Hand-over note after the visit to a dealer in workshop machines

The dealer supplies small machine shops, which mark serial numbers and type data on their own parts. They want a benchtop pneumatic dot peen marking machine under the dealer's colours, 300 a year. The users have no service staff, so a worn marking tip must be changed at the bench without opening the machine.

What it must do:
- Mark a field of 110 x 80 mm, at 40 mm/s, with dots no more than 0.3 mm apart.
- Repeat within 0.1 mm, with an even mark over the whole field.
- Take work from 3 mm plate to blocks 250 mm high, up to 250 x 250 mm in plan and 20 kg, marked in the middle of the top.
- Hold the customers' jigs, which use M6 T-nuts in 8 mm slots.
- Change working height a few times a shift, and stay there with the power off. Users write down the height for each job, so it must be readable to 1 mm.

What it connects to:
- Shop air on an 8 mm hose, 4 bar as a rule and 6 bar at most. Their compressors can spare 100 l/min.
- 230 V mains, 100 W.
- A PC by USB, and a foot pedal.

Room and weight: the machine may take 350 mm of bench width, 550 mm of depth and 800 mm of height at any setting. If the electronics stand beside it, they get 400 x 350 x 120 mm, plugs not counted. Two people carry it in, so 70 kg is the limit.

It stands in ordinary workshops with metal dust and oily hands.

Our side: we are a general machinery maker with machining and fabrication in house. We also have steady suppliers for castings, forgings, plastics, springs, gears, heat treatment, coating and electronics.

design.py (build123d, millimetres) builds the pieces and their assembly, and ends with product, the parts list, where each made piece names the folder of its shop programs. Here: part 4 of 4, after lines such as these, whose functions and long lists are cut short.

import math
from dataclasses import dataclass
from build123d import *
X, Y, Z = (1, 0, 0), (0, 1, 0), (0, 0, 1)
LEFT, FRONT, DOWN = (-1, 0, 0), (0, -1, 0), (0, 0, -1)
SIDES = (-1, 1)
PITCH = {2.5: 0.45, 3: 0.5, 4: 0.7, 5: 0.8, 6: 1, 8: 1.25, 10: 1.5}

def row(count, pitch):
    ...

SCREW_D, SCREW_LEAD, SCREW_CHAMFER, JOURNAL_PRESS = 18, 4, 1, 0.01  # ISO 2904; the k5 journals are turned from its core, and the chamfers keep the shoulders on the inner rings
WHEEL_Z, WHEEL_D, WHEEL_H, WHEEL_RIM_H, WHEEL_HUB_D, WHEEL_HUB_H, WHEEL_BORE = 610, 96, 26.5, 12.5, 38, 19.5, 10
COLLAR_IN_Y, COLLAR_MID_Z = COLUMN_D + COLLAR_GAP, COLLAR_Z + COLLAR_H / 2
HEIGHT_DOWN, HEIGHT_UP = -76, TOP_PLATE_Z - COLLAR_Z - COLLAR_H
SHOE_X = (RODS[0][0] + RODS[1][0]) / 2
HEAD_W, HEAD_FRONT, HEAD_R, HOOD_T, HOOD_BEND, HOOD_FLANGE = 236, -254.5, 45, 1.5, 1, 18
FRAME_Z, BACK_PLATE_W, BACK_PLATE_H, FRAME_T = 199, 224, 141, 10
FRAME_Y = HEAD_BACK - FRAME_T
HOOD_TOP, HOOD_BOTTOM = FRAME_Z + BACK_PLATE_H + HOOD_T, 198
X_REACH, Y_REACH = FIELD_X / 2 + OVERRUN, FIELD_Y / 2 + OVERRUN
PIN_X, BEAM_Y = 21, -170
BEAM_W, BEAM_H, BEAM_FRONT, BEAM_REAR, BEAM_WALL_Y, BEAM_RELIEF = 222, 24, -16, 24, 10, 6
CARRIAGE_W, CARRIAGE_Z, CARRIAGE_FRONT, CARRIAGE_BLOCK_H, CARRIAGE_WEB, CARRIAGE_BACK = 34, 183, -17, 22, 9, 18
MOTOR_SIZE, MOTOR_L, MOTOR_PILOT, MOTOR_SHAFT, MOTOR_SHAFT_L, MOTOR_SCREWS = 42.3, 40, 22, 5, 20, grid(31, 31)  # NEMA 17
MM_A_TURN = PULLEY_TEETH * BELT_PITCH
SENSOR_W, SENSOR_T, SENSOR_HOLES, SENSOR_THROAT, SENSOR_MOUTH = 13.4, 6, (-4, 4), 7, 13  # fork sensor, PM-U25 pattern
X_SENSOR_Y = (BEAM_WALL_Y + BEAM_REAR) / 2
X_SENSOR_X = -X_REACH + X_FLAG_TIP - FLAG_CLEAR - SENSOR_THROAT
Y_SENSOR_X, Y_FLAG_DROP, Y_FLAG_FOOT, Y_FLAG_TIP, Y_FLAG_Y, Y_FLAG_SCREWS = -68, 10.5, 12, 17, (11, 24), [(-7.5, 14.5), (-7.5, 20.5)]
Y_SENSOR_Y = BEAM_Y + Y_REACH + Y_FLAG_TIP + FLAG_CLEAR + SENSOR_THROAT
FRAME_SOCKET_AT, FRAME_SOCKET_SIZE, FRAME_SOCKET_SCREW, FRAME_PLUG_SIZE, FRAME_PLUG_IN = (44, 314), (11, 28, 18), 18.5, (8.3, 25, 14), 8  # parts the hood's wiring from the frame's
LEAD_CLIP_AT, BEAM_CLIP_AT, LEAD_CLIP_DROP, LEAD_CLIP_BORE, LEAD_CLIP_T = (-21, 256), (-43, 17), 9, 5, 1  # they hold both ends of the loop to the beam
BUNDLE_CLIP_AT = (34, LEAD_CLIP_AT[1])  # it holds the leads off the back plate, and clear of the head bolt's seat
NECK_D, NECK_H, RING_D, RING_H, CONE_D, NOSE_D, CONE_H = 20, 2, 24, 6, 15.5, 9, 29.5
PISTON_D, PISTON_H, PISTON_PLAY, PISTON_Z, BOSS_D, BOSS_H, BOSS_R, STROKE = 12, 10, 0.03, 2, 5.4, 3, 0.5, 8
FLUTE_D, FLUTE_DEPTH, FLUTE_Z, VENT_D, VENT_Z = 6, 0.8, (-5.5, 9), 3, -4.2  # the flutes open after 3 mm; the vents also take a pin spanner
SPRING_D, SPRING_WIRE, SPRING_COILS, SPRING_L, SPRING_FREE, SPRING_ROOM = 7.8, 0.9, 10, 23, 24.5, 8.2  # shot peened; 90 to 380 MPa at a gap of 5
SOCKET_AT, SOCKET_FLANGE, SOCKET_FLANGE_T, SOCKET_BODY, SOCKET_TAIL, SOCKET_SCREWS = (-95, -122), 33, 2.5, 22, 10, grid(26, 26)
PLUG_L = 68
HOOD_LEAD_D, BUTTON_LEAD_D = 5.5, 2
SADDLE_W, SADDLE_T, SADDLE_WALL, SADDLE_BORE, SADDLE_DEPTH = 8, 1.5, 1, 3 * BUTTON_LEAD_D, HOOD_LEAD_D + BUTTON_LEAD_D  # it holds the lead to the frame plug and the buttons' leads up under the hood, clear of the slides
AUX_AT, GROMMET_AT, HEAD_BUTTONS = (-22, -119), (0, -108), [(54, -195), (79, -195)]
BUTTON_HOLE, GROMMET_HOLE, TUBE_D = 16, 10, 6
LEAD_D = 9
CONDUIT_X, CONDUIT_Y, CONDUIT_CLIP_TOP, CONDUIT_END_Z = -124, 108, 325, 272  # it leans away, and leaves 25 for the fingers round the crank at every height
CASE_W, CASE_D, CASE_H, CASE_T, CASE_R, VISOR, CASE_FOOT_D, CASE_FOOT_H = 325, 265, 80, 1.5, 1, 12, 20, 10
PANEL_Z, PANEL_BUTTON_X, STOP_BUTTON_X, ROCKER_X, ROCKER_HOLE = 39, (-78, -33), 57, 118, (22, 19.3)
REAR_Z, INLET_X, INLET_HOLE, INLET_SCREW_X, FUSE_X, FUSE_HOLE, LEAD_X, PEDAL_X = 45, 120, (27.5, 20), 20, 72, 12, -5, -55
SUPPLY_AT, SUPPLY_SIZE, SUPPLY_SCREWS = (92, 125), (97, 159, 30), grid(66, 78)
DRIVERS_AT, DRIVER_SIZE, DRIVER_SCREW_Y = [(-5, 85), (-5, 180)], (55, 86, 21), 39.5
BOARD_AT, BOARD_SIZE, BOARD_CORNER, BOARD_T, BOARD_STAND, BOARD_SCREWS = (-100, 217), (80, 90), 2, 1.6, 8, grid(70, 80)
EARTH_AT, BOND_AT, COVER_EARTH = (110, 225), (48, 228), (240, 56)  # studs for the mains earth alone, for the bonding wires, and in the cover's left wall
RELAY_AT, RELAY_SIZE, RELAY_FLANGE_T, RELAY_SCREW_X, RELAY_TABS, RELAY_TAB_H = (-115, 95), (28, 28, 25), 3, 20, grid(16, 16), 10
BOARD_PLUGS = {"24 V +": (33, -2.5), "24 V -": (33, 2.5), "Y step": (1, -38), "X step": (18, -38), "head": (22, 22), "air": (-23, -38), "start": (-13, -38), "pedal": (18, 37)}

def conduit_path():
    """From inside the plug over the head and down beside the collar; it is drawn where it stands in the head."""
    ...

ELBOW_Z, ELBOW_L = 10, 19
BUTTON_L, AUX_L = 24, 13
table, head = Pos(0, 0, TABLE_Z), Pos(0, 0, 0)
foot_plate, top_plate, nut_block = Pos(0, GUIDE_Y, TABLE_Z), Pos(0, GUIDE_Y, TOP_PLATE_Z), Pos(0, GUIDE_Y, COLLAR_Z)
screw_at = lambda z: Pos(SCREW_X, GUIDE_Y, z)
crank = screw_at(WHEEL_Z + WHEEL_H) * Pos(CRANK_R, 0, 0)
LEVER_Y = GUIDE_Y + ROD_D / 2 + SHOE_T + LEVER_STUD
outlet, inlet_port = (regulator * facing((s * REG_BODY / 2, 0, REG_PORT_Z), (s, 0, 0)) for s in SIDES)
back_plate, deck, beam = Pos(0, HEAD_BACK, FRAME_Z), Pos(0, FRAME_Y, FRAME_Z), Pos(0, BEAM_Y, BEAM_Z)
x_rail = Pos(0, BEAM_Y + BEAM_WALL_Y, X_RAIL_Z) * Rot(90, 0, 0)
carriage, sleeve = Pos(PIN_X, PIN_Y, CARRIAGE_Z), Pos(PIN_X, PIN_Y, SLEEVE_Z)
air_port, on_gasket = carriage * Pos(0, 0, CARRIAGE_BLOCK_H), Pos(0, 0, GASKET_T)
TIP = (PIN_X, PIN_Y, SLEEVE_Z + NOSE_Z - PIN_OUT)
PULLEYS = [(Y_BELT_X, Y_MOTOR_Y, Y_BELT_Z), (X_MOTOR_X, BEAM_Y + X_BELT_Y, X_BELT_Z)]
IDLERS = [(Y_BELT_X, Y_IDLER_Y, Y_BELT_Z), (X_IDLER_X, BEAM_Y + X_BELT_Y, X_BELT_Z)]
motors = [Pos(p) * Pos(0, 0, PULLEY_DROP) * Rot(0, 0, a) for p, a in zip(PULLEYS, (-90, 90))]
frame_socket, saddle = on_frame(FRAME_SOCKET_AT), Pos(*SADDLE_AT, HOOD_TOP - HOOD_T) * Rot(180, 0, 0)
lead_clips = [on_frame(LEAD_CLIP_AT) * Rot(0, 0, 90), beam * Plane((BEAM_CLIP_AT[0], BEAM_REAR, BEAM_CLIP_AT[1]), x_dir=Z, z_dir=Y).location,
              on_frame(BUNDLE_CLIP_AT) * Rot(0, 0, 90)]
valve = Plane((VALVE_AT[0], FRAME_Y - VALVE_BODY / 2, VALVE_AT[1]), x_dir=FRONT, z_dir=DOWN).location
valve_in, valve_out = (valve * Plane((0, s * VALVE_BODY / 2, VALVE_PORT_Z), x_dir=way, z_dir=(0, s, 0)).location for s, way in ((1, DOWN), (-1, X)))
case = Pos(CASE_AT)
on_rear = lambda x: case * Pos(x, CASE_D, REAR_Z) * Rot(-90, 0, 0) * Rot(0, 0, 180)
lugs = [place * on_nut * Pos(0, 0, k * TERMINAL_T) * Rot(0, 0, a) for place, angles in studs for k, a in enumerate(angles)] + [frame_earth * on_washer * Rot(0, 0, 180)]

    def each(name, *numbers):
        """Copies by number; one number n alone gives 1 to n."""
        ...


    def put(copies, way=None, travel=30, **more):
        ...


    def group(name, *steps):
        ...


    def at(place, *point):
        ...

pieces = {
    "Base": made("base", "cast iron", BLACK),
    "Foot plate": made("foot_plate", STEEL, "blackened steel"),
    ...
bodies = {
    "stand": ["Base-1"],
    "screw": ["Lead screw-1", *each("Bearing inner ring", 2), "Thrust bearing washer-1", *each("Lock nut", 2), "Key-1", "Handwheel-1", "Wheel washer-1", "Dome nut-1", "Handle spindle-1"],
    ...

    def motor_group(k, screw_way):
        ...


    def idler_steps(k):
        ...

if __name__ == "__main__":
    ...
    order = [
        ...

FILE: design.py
        group("beam", put("Beam-1"), put(["X rail-1", "X block-1"], FRONT), put([*each("X rail screw", 3), "X rail screw-6"], FRONT), put(each("X rail screw", 4, 5), FRONT, aside={"X block-1": [-40, 0, 0]}),
              put("Home sensor-2", DOWN), put(each("Sensor screw", 3, 4), DOWN), put("Lead clip-2", Y), put("Lead clip screw-2", Y),
              put("Y flag-1", DOWN), put(each("Flag screw", 2), DOWN), put("@carriage", FRONT), put(each("Carriage screw", 4), FRONT), put("X flag-1", X, 10), put(each("Flag screw", 3, 4), X, 10)),
        put("@beam", Z, 160), put(each("Beam screw", 8), Z), put("Belt dog-1", Z), put(each("Dog screw", 2), Z),
        motor_group(2, Y), *idler_steps(2), put("@drive 2", Z), put("X belt-1", in_place="wound"), put(each("Motor bracket screw", 3, 4), FRONT), put("Belt clamp-2", Z), put(each("X clamp screw", 2), FRONT),
        *idler_steps(1), put("Y belt-1", in_place="wound"), put("Belt clamp-1", Z), put(each("Y clamp screw", 2), X),
        group("piston", put("Piston-1"), put("Pin-1", DOWN)),
        group("cartridge", put("Sleeve-1"), put("Sealing ring-1", Z, 20), put("Stroke buffer-1", Z), put("Return spring-1", Z, 50), put("@piston", Z, 70), put("Return buffer-1", Z, 10)),
        put("@cartridge", DOWN),
        group("hood", put("Hood-1"), put("Left cheek-1", LEFT), put("Right cheek-1", X), put("Lead socket-1", Z), put(each("Socket screw", 4), Z), put(each("Socket nut", 4), DOWN),
              put([*each("Button", 2), "Pedal socket-1"], Z), put(each("Panel nut", 3), DOWN), put("Grommet-1", Z), put(each("Saddle screw", 2), Z), put("Saddle clip-1", DOWN), put(each("Saddle nut", 2), DOWN)),
        put("Frame plug-1", FRONT), put("@hood", Z, 160), put(each("Hood screw", 4), Y), put("Front trim-1", DOWN), put(["Left trim-1", "Right trim-1"], DOWN),
        put("Lead plug-1", Z), put("Conduit-1", Z, 40),
        group("controller", put("Tray-1"), put(each("Cover nut", 2), X, 10), put(each("Cover nut", 3, 4), LEFT, 10), put(each("Case foot nut", 4), Z), put([*each("Driver nut", 4), *each("Relay nut", 2), *each("Standoff", 4), *each("Earth stud", 2)], DOWN),
              put(each("Case foot", 4), DOWN), put(each("Case foot screw", 4), DOWN),
              put(each("Earth washer", 2), Z), put(each("Earth nut", 2), Z), *[put(lug, Z) for lug in each("Earth terminal", 4)], put(each("Earth washer", 4, 5), Z), put(each("Earth nut", 4, 5), Z),
              put("Motion board-1", path=[[0, -6, 0], [0, 0, 90]]), put(each("Board screw", 4), Z),
              put("Stop disc-1", FRONT), put([*each("Button", 3, 4), "Stop button-1", "Mains switch-1"], FRONT), put(each("Panel nut", 4, 6), Y),
              put(["Lead socket-2", "Pedal socket-2", "Mains inlet-1", "Fuse holder-1"], Y, 40), put([*each("Socket screw", 5, 8), *each("Inlet screw", 2)], Y),
              put([*each("Socket nut", 5, 8), *each("Inlet nut", 2), "Panel nut-7", "Fuse holder nut-1"], FRONT, 35),
              put(["Power supply-1", *each("Stepper driver", 2), "Relay-1"], Z, 90), put(each("Supply washer", 4), DOWN), put(each("Supply screw", 4), DOWN), put([*each("Driver screw", 4), *each("Relay screw", 2)], Z),
              group("cover", put("Cover-1"), put("Earth stud-3", LEFT), *[put(part, X) for part in ("Earth washer-3", "Earth nut-3", "Earth terminal-5", "Earth washer-6", "Earth nut-6")]),
              put("@cover", Z, 90), put(each("Cover screw", 2), LEFT), put(each("Cover screw", 3, 4), X), put("Controller plug-1", Y)),
        put("@controller", Z),
    ]

    def cable(d, finish, *points):
        """Points are (body, place) or (body, place, heading)."""
        return {"d": d, "finish": finish, "through": [[body, [round(v, 2) for v in place], *map(list, heading)] for body, place, *heading in points]}

    def within(body, frame, *points):
        return [(body, at(frame, *p[:3]), *p[3:]) for p in points]

    def wire(d, finish, *points):
        return cable(d, finish, *within("stand", case, *points))

    arch = conduit_path()
    through_conduit = [("head", arch @ u, tuple(round(v, 3) for v in arch % u)) for u in (k / 12 for k in range(13))]
    tail = lambda x, y: (SOCKET_AT[0] + x, SOCKET_AT[1] + y, HOOD_TOP - SOCKET_TAIL, DOWN)
    rear_tail = lambda x, z: (LEAD_X + x, CASE_D - SOCKET_TAIL, REAR_Z + z, Y)
    TERMINAL_Y, TERMINAL_Z = SUPPLY_AT[1] + SUPPLY_SIZE[1] / 2 - 8, CASE_T + 18
    terminal = lambda k, way: (SUPPLY_AT[0] + row(7, 9.5)[k], TERMINAL_Y, TERMINAL_Z, way)
    driver_plug = lambda k, y, way: (DRIVERS_AT[k][0] - DRIVER_SIZE[0] / 2 - 4.5, DRIVERS_AT[k][1] + y, CASE_T + 16, way)
    plug_on_board = lambda name, way: (BOARD_AT[0] + BOARD_PLUGS[name][0], BOARD_AT[1] + BOARD_PLUGS[name][1], BOARD_STAND + BOARD_T + 7, way)
    rocker_tab = lambda x, z, way: (ROCKER_X + x, 21, PANEL_Z + z, way)
    lug = lambda body, k, way: (body, at(lugs[k], 15, 0, 2.2), way)
    relay_tab = lambda k, way: (RELAY_AT[0] + RELAY_TABS[k][0], RELAY_AT[1] + RELAY_TABS[k][1], CASE_T + RELAY_SIZE[2] + RELAY_TAB_H, way)
    frame_tail = lambda z, up=0: ("head", at(frame_socket, FRAME_SOCKET_SIZE[0] / 2, z, 4.5 + up), X)
    in_elbow = lambda port, x, way: ("head", at(port * on_gasket, x, 0, ELBOW_Z), way)
    PLUG_TOP, X_MOTOR_PLUG = FRAME_SOCKET_SIZE[2] - FRAME_PLUG_IN + FRAME_PLUG_SIZE[2], -MOTOR_SIZE / 2 - 3
    GREY, AIR, EARTH, PAIR = "dark grey rubber", "#6fa3dc plastic", "#7fb030 plastic", (-1.2, 1.2)

    def down_the_plate(u, out=0):
        """From the frame socket, down through a clip, and to the left under the valve; u and out place a lead in the bundle."""
        x, y, z = at(lead_clips[2], 0, -LEAD_CLIP_DROP - u, LEAD_CLIP_BORE / 2 + LEAD_CLIP_T - 0.9 + out)
        return [frame_tail(u - 7, out - 1), *within("head", head, (60 + u, y, 296, DOWN), (x, y, z + 6, DOWN), (x, y, z - 4, DOWN), (BUNDLE_CLIP_AT[0] - 2, y, 241 - u, LEFT))]

    def to_beam(u, out=0):
        """Up through the back plate's second clip, over in a loop of 20 radius or more, and down through the beam's clip."""
        (x0, y0, z0), (x1, y1, z1) = (at(p, 0, -LEAD_CLIP_DROP, LEAD_CLIP_BORE / 2 + LEAD_CLIP_T - 0.6 + out) for p in lead_clips[:2])
        return [*within("head", head, (x0 + 11, y0, 241 - u, LEFT), (x0 - u, y0, z0 - 4, Z), (x0 - u, y0, z0 + 22, Z), ((x0 + x1) / 2, (y0 + y1) / 2, 308 - u - 2 * out)),
                *within("beam", head, (x1 + u, y1, z0 + 22, DOWN), (x1 + u, y1, z1 - 4, DOWN))]

    def through_saddle(u, depth):
        x, y, z = at(saddle, u, 0, depth)
        return [(x, y + s * SADDLE_W / 2, z, FRONT) for s in reversed(SIDES)]

    def from_saddle(k):
        """From the hood's socket through the saddle clip, where three leads lie side by side between the hood and the thick lead."""
        u = row(3, BUTTON_LEAD_D)[k]
        return within("head", head, tail(5, 1.5 * u), (-80, -116 + 1.3 * u, 322), (-63, -108 + 1.3 * u, 334), (-54 + u, -112 + 0.7 * u, 338), *through_saddle(u, BUTTON_LEAD_D / 2))

    # Mains, 230 V 0.6 A: inlet L > fuse T2A > the rocker's right pole > supply L; inlet N > its left pole > supply N; inlet earth > a stud of its own (0.75 mm2).
    # Bonding: second stud > supply earth, cover stud, and a core of the head lead to the back plate.
    # +24 V, 6.5 A: supply > the relay's contact > both drivers (2.2 A each) and the board's J1 (0.75 mm2). The stop button's contact carries only the relay's coil (0.07 A).
    # +5 V, 0.5 A: regulator on the board > microcontroller and the drivers' optocouplers.
    # Y motor and X motor, 1.5 A a phase: drivers 1 and 2 > four cores each of the head lead (19 x 0.3 mm2). Step and direction: J3 and J4.
    # Y sensor, X sensor (24 V), valve (24 V 0.2 A, switched by Q1), air and start buttons and the hood's pedal socket: J5 > head lead. Each input draws 5 mA at 24 V through an optocoupler.
    # Inside the head, the 15 cores for motors, sensors, valve and earth pass the frame plug. Its lead lets the hood be lifted clear before it is pulled, and the air tube slides in its grommet.
    # The leads to the beam are high-flex drag-chain cable.
    # Front air and start buttons: J6 and J7. Rear pedal socket: J8. PC: J2, USB. There are no brakes, encoders or fans.
    cables = [
        # head lead
        cable(LEAD_D, "black rubber", ("head", (*SOCKET_AT, HOOD_TOP + 40), Z), *through_conduit, ("head", (CONDUIT_X, CONDUIT_Y + 6, 215)), ("stand", (-118, 150, 110)), ("stand", (-98, 175, 28)), ("stand", (-40, 150, 5)), ("stand", (40, 112, 5)),
              ("stand", (150, 130, 5)), ("stand", (270, 196, 10)), ("stand", (335, 190, 44)), ("stand", at(on_rear(LEAD_X), 0, 0, PLUG_L + 30), FRONT), ("stand", at(on_rear(LEAD_X), 0, 0, 40), FRONT)),
        # air: regulator to valve, and valve to holder
        cable(TUBE_D, AIR, ("head", at(outlet, 0, 0, 5), LEFT), ("head", at(outlet, 0, 0, 19), LEFT), *within("head", head, (-109, 103, 248), (-120, 76, 251), (-130, -10, 275), (-128, -64, 325), (-122, -79, 368), (-110, -83, 387), (-85, -88, 401),
              (-56, -96, 408), (-35, -101, 401), (-22, -104, 382), (-9, -107, 362), (*GROMMET_AT, HOOD_TOP - HOOD_T / 2, (0.1, 0, -1))), in_elbow(valve_in, ELBOW_L + 3, DOWN), in_elbow(valve_in, 6, DOWN)),
        cable(TUBE_D, AIR, in_elbow(valve_out, 6, FRONT), in_elbow(valve_out, ELBOW_L + 3, FRONT), *within("head", head, (47, -173, 292), (44, -198, 296), (22, -215, 284), (9, -206, 265), (13, -194, 250)),
              ("carriage", at(air_port, 0, 0, 22), DOWN), ("carriage", at(air_port, 0, 0, 5), DOWN)),
        # from the hood's socket through the saddle clip to the frame plug, 300 long; the loop beyond the clip lets the hood be lifted
        cable(HOOD_LEAD_D, GREY, *within("head", head, tail(-6, 3), (-95, -114, 317), (-82, -106, 313.5), (-67, -102, 320), (-55, -107.5, 330), *through_saddle(0, SADDLE_DEPTH - HOOD_LEAD_D / 2),
                                        (-45, -171, 333), (-19, -202, 326), (20, -197, 317), (41, -162, 314)),
              *within("head", frame_socket, (0, 0, PLUG_TOP + 8, Y), (0, 0, PLUG_TOP, Y))),
        # from the frame socket: X motor (a pair for each phase), X sensor, Y sensor, Y motor, valve, frame earth
        *[cable(2.2, GREY, *down_the_plate(u), *to_beam(u), *within("beam", beam, (-61.5, BEAM_REAR + 3, 3.5 - u, LEFT), (-71 - u, BEAM_REAR + 3, 13, Z), (-66 - u, BEAM_REAR + 2, 40)),
                *within("beam", motors[1], (2 * u, X_MOTOR_PLUG, MOTOR_L - 14, Z), (2 * u, X_MOTOR_PLUG, MOTOR_L - 10, Z))) for u in PAIR],
        cable(2, GREY, *down_the_plate(-1, 2), *to_beam(0, 2), *within("beam", beam, (X_SENSOR_X + 6, BEAM_REAR + 5.5, 4), (X_SENSOR_X, X_SENSOR_Y + SENSOR_W / 2, -SENSOR_T / 2, (-0.7, -0.7, 0)))),
        cable(2, GREY, *down_the_plate(1, 2), *within("head", head, (8, FRAME_Y - 4.5, 230), (-25, FRAME_Y - 4, 215), (Y_SENSOR_X + SENSOR_W / 2, Y_SENSOR_Y, FRAME_Z + FRAME_T + SENSOR_T / 2, LEFT))),
        *[cable(2.2, GREY, frame_tail(8 + u, 1), *within("head", head, (60, -104 + u, 326 + u), (65 + u, -114 - u, 334)), ("head", at(motors[0], -2 * u, X_MOTOR_PLUG, MOTOR_L - 1), DOWN)) for u in PAIR],
        *[cable(1.6, colour, frame_tail(2 + u, 2), *within("head", head, (58, -111, 314 + u), (56, -124, 305 + u), (46, -134, 303 + u)), ("head", at(valve, 28, -10.5, -35 - u), LEFT))
          for u, colour in zip(PAIR, ("red plastic", "black plastic"))],
        cable(1.6, EARTH, frame_tail(13, -1), lug("head", 5, X)),
        # from the hood's socket: buttons, pedal socket
        *[cable(BUTTON_LEAD_D, GREY, *from_saddle(k), *within("head", head, (-40 + u, -156 + u, 338, (0.6, -0.8, -0.1)), (15, -176 + 2 * u, 333), (x - 20, y + 5 + 4 * u, 316), (x - 9, y, 308), (x, y, HOOD_TOP - BUTTON_L, Z)))
          for k, (u, (x, y)) in enumerate(zip(PAIR, HEAD_BUTTONS))],
        cable(BUTTON_LEAD_D, GREY, *from_saddle(2), *within("head", head, (-39, -141, 333), (-29, -133, 319), (*AUX_AT, HOOD_TOP - AUX_L, Z))),
        # mains
        wire(2.2, "brown plastic", (INLET_X + 7, CASE_D - 25, REAR_Z - 2, FRONT), (INLET_X + 2, CASE_D - 46, REAR_Z + 8), (FUSE_X + 10, CASE_D - 46, REAR_Z + 5), (FUSE_X, CASE_D - 30, REAR_Z, Y)),
        wire(2.2, "brown plastic", (FUSE_X + 5, CASE_D - 18, REAR_Z, X), (FUSE_X + 22, CASE_D - 30, 60), (ROCKER_X + 4, 150, 68), (ROCKER_X + 5, 50, 52), rocker_tab(5, 4.5, FRONT)),
        wire(2.2, "blue plastic", (INLET_X - 7, CASE_D - 25, REAR_Z - 2, FRONT), (INLET_X - 7, 215, 44), (INLET_X - 14, 180, 54), (ROCKER_X - 11, 120, 62), (ROCKER_X - 5, 50, 52), rocker_tab(-5, 4.5, FRONT)),
        wire(2.2, "brown plastic", rocker_tab(5, -4.5, Y), (ROCKER_X + 6, 50, 38), (ROCKER_X + 4, 180, 44), terminal(6, DOWN)),
        wire(2.2, "blue plastic", rocker_tab(-5, -4.5, Y), (ROCKER_X - 6, 50, 38), (ROCKER_X - 7, 180, 44), terminal(5, DOWN)),
        cable(2.2, EARTH, *within("stand", case, (INLET_X, CASE_D - 25, REAR_Z + 2, FRONT), (INLET_X + 8, CASE_D - 38, 41), (EARTH_AT[0] + 30, EARTH_AT[1], 20)), lug("stand", 0, LEFT)),
        cable(2.2, EARTH, lug("stand", 1, X), *within("stand", case, (82, 224, 14), (91, 211, 29), terminal(4, DOWN))),
        cable(1.6, EARTH, lug("stand", 2, Y), *within("stand", case, (44, 252, 15), (26, 244, 26), (8, 238, 38), rear_tail(6, -4))),
        cable(2.2, EARTH, lug("stand", 3, LEFT), *within("stand", case, (16, 229, 14), (-20, 229, 26), (-70, 205, 58), (-120, 170, 68), (-145, 190, 60)), lug("stand", 4, Y)),  # long enough to lay the cover aside

        # 24 V through the relay's contact, and its return
        wire(2.2, "red plastic", terminal(2, Z), (62, 170, 46), (0, 140, 66), (-85, 92, 62), relay_tab(2, DOWN)),
        *[wire(2.2, "red plastic", relay_tab(3, Z), (-98, 112 + 6 * k, 50 + 3 * k), (x - 14, y - 8 * k, 44 + 3 * k), (x, y, z, way))
          for k, (x, y, z, way) in enumerate((driver_plug(0, 10, DOWN), driver_plug(1, 10, DOWN), plug_on_board("24 V +", DOWN)))],
        *[wire(2.2, "black plastic", terminal(k % 2, Z), (45, 190 - 3 * k, 52 + 3 * k), (x + 22, y, 52 + 3 * k), (x, y, z, way)) for k, (x, y, z, way) in enumerate((driver_plug(0, 14, DOWN), driver_plug(1, 14, DOWN), plug_on_board("24 V -", DOWN)))],
        # the stop button opens the circuit of the relay's coil; the coil's return
        wire(1.6, "red plastic", terminal(3, Z), (84, 165, 44), (STOP_BUTTON_X + 6, 60, 44), (STOP_BUTTON_X + 3, BUTTON_L, PANEL_Z, FRONT)),
        wire(1.6, "red plastic", (STOP_BUTTON_X - 3, BUTTON_L, PANEL_Z, Y), (30, 50, 46), (-70, 62, 56), (-112, 78, 54), relay_tab(0, DOWN)),
        wire(1.6, "black plastic", relay_tab(1, Z), (-110, 118, 64), (-20, 150, 72), (40, 178, 64), terminal(1, DOWN)),
        # step and direction, motor leads, head signals, buttons, pedal
        *[wire(3, GREY, plug_on_board(name, Z), (-62, y, 36), driver_plug(k, -18, DOWN)) for k, (name, y) in enumerate((("Y step", 110), ("X step", 172)))],
        *[wire(3.5, GREY, driver_plug(k, 24, Z), (-30 + 12 * k, y, 64 - 14 * k), rear_tail(8 * k - 4, 4)) for k, y in enumerate((160, 222))],
        wire(4.5, GREY, plug_on_board("head", Z), (-42, 226, 40), rear_tail(0, -5)),
        *[wire(2.2, GREY, plug_on_board(name, Z), (x / 2 - 48, 140, 30), (x / 2 - 40, 70, 30), (x, BUTTON_L, PANEL_Z, FRONT)) for name, x in zip(("air", "start"), PANEL_BUTTON_X)],
        wire(2.2, GREY, plug_on_board("pedal", Z), (PEDAL_X - 16, 236, 42), (PEDAL_X, CASE_D - AUX_L, REAR_Z, Y)),
    ]
    TURN = 360 / SCREW_LEAD
    product = {
        "name": "Benchtop pneumatic dot peen marker",
        "yearly": 300,
        "pieces": pieces,
        "bodies": bodies,
        "joins": [
            # MIG stitch welds on the column, TIG on the hood, all dressed before painting
            ["Column back-1", "Column shell-1", "weld"], ["Column cap-1", "Column shell-1", "weld"], ["Column cap-1", "Column back-1", "weld"],
            ["Left cheek-1", "Hood-1", "weld"], ["Right cheek-1", "Hood-1", "weld"],
            ["Stop tube-1", "Foot plate-1", "rests"],
            *[[ring, "Lead screw-1", "press"] for ring in each("Bearing inner ring", 2)],
            *[[bush, "Nut block-1", "press"] for bush in each("Guide bush", 4)],
            *[[pin, part, "press"] for part, pins in {"Base-1": each("Column dowel", 2), "Collar back-1": each("Pad dowel", 2) + each("Corner dowel", 2),
                                                      "Collar front-1": each("Corner dowel", 3, 4) + each("Head dowel", 2), "Deck-1": each("Deck dowel", 2)}.items() for pin in pins],
            ["Pin-1", "Piston-1", "press"], ["Stroke buffer-1", "Sleeve-1", "press"], ["Holder-1", "Pin carriage-1", "clamp"],
            ["Front trim-1", "Hood-1", "clamp"], ["Left trim-1", "Left cheek-1", "clamp"], ["Right trim-1", "Right cheek-1", "clamp"],
            ["Conduit-1", "Conduit clip-1", "clamp"], ["Conduit-1", "Lead plug-1", "snap"], ["Mains switch-1", "Tray-1", "snap"], ["Frame plug-1", "Frame socket-1", "snap"],
            # self-clinching fasteners: the sheet flows into their undercuts
            *[[part, "Tray-1", "press"] for part in (*each("Cover nut", 4), *each("Driver nut", 4), *each("Relay nut", 2), *each("Case foot nut", 4), *each("Standoff", 4), *each("Earth stud", 2))],
            ["Earth stud-3", "Cover-1", "press"]],
        "joints": [
            {"name": "wheel", "type": "hinge", "on": "stand", "moves": "screw", "at": at(screw_at(WHEEL_Z), 0, 0, 0), "axis": DOWN, "range": [HEIGHT_DOWN * TURN, HEIGHT_UP * TURN], "after": {"lock": 90},
             "holds_by": ["Lead screw-1", "Lead nut-1"]},
            {"name": "handle", "type": "hinge", "on": "screw", "moves": "grip", "at": at(crank, 0, 0, 0), "axis": Z},
            {"name": "height", "type": "slide", "on": "stand", "moves": "head", "at": at(nut_block, 0, 0, 0), "axis": Z, "range": [HEIGHT_DOWN, HEIGHT_UP], "holds_by": ["Lead nut-1", "Lead screw-1"]},
            {"name": "lock", "type": "screw", "on": "head", "moves": "lever", "at": [SHOE_X, LEVER_Y, COLLAR_MID_Z], "axis": Y, "pitch": PITCH[8], "range": [0, 90]},  # a quarter turn frees the head; it can be screwed right out
            {"name": "y", "type": "slide", "on": "head", "moves": "beam", "at": at(beam, 0, 0, 0), "axis": Y, "range": [-Y_REACH, Y_REACH]},
            {"name": "x", "type": "slide", "on": "beam", "moves": "carriage", "at": at(x_rail, PIN_X, 0, 0), "axis": X, "range": [-X_REACH - PIN_X, X_REACH - PIN_X]},
            {"name": "pin", "type": "slide", "on": "carriage", "moves": "pin", "at": at(sleeve, 0, 0, 0), "axis": DOWN, "range": [0, STROKE]},
            *[{"name": f"{axis} {name}", "type": "hinge", "on": on, "moves": f"{axis} {body}", "at": places[k], "axis": Z}
              for k, (axis, on) in enumerate((("y", "head"), ("x", "beam"))) for name, body, places in (("motor", "rotor", PULLEYS), ("idler", "idler", IDLERS))]],
        "stops": [
            {"joint": "height", "at": HEIGHT_DOWN, "between": ["Nut block-1", "Stop tube-1"]}, {"joint": "height", "at": HEIGHT_UP, "between": ["Nut block-1", "Top plate-1"]},
            {"joint": "y", "at": Y_REACH, "between": ["Beam-1", "Buffer-1"]}, {"joint": "y", "at": -Y_REACH, "between": ["Beam-1", "Buffer-2"]},
            {"joint": "x", "at": -X_REACH - PIN_X, "between": ["Buffer-3", "Beam-1"]}, {"joint": "x", "at": X_REACH - PIN_X, "between": ["Buffer-4", "Beam-1"]},
            {"joint": "pin", "at": 0, "between": ["Piston-1", "Return buffer-1"]}, {"joint": "pin", "at": STROKE, "between": ["Piston-1", "Stroke buffer-1"]}],
        "couples": [
            {"follows": "height", "drive": "wheel", "ratio": 1 / TURN, "between": ["Lead nut-1", "Lead screw-1"], "unit": True},
            *[c for k, axis in ((1, "y"), (2, "x")) for c in (
                {"follows": f"{axis} motor", "drive": axis, "ratio": 360 / MM_A_TURN, "between": [f"Pulley-{k}", f"Belt clamp-{k}"], "belt": f"{axis.upper()} belt-1"},
                {"follows": f"{axis} idler", "drive": f"{axis} motor", "between": [f"Idler-{k}", f"Pulley-{k}"], "belt": f"{axis.upper()} belt-1"})]],
        "springs": [{"copy": "Return spring-1", "from": ["carriage", at(sleeve, 0, 0, PISTON_Z - SPRING_L)], "to": ["pin", at(sleeve, 0, 0, PISTON_Z)]}],
        "drives": [
            {"joint": "y", "by": ["Motor-1", "Motor shaft-1"], "rated": 40, "peak": 62, "speed": 40},
            {"joint": "x", "by": ["Motor-2", "Motor shaft-2"], "rated": 40, "peak": 62, "speed": 40},
            {"joint": "pin", "by": ["Sleeve-1", "Piston-1"], "rated": 45, "peak": 67, "speed": 3000}],
        "tools": [{"on": "Pin-1", "at": TIP, "payload_kg": 0}],
        "cables": cables,
        "order": order,
        "carries": [{"on": ["Base-1"], "newtons": 200}],
        "show": [
            {"move": {"lock": 90}, "seconds": 0.4}, {"move": {"wheel": -74 * TURN, "x": -70, "y": 38}, "seconds": 1.6}, {"move": {"lock": 0}, "seconds": 0.3},
            *[step for x, y in ((-70, -38), (-21, 38), (30, -38), (30, 38)) for step in ({"move": {"pin": STROKE}, "seconds": 0.1}, {"move": {"pin": 0}, "seconds": 0.1}, {"move": {"x": x, "y": y}, "seconds": 0.7})],
            {"move": {"pin": STROKE}, "seconds": 0.1}, {"move": {"pin": 0}, "seconds": 0.1}],
        "spec": {
            "grams": 60000, "volts": 230, "watts": 100,
            "loads": [{"in": "Sleeve-1", "bar": 6}, {"in": "Holder-1", "bar": 6}, {"on": "Pin carriage-1", "newtons": 67, "way": Z, "at": at(carriage, 0, 0, 0)}],
            "flows": [{"of": "air", "bar": 4, "in": at(carriage, 0, 0, CARRIAGE_BLOCK_H - 3), "out": at(sleeve, 0, RING_D / 2 - 1, VENT_Z), "open": {"pin": 5}, "shut": {"pin": 0}, "bore": 0.7}]},
    }
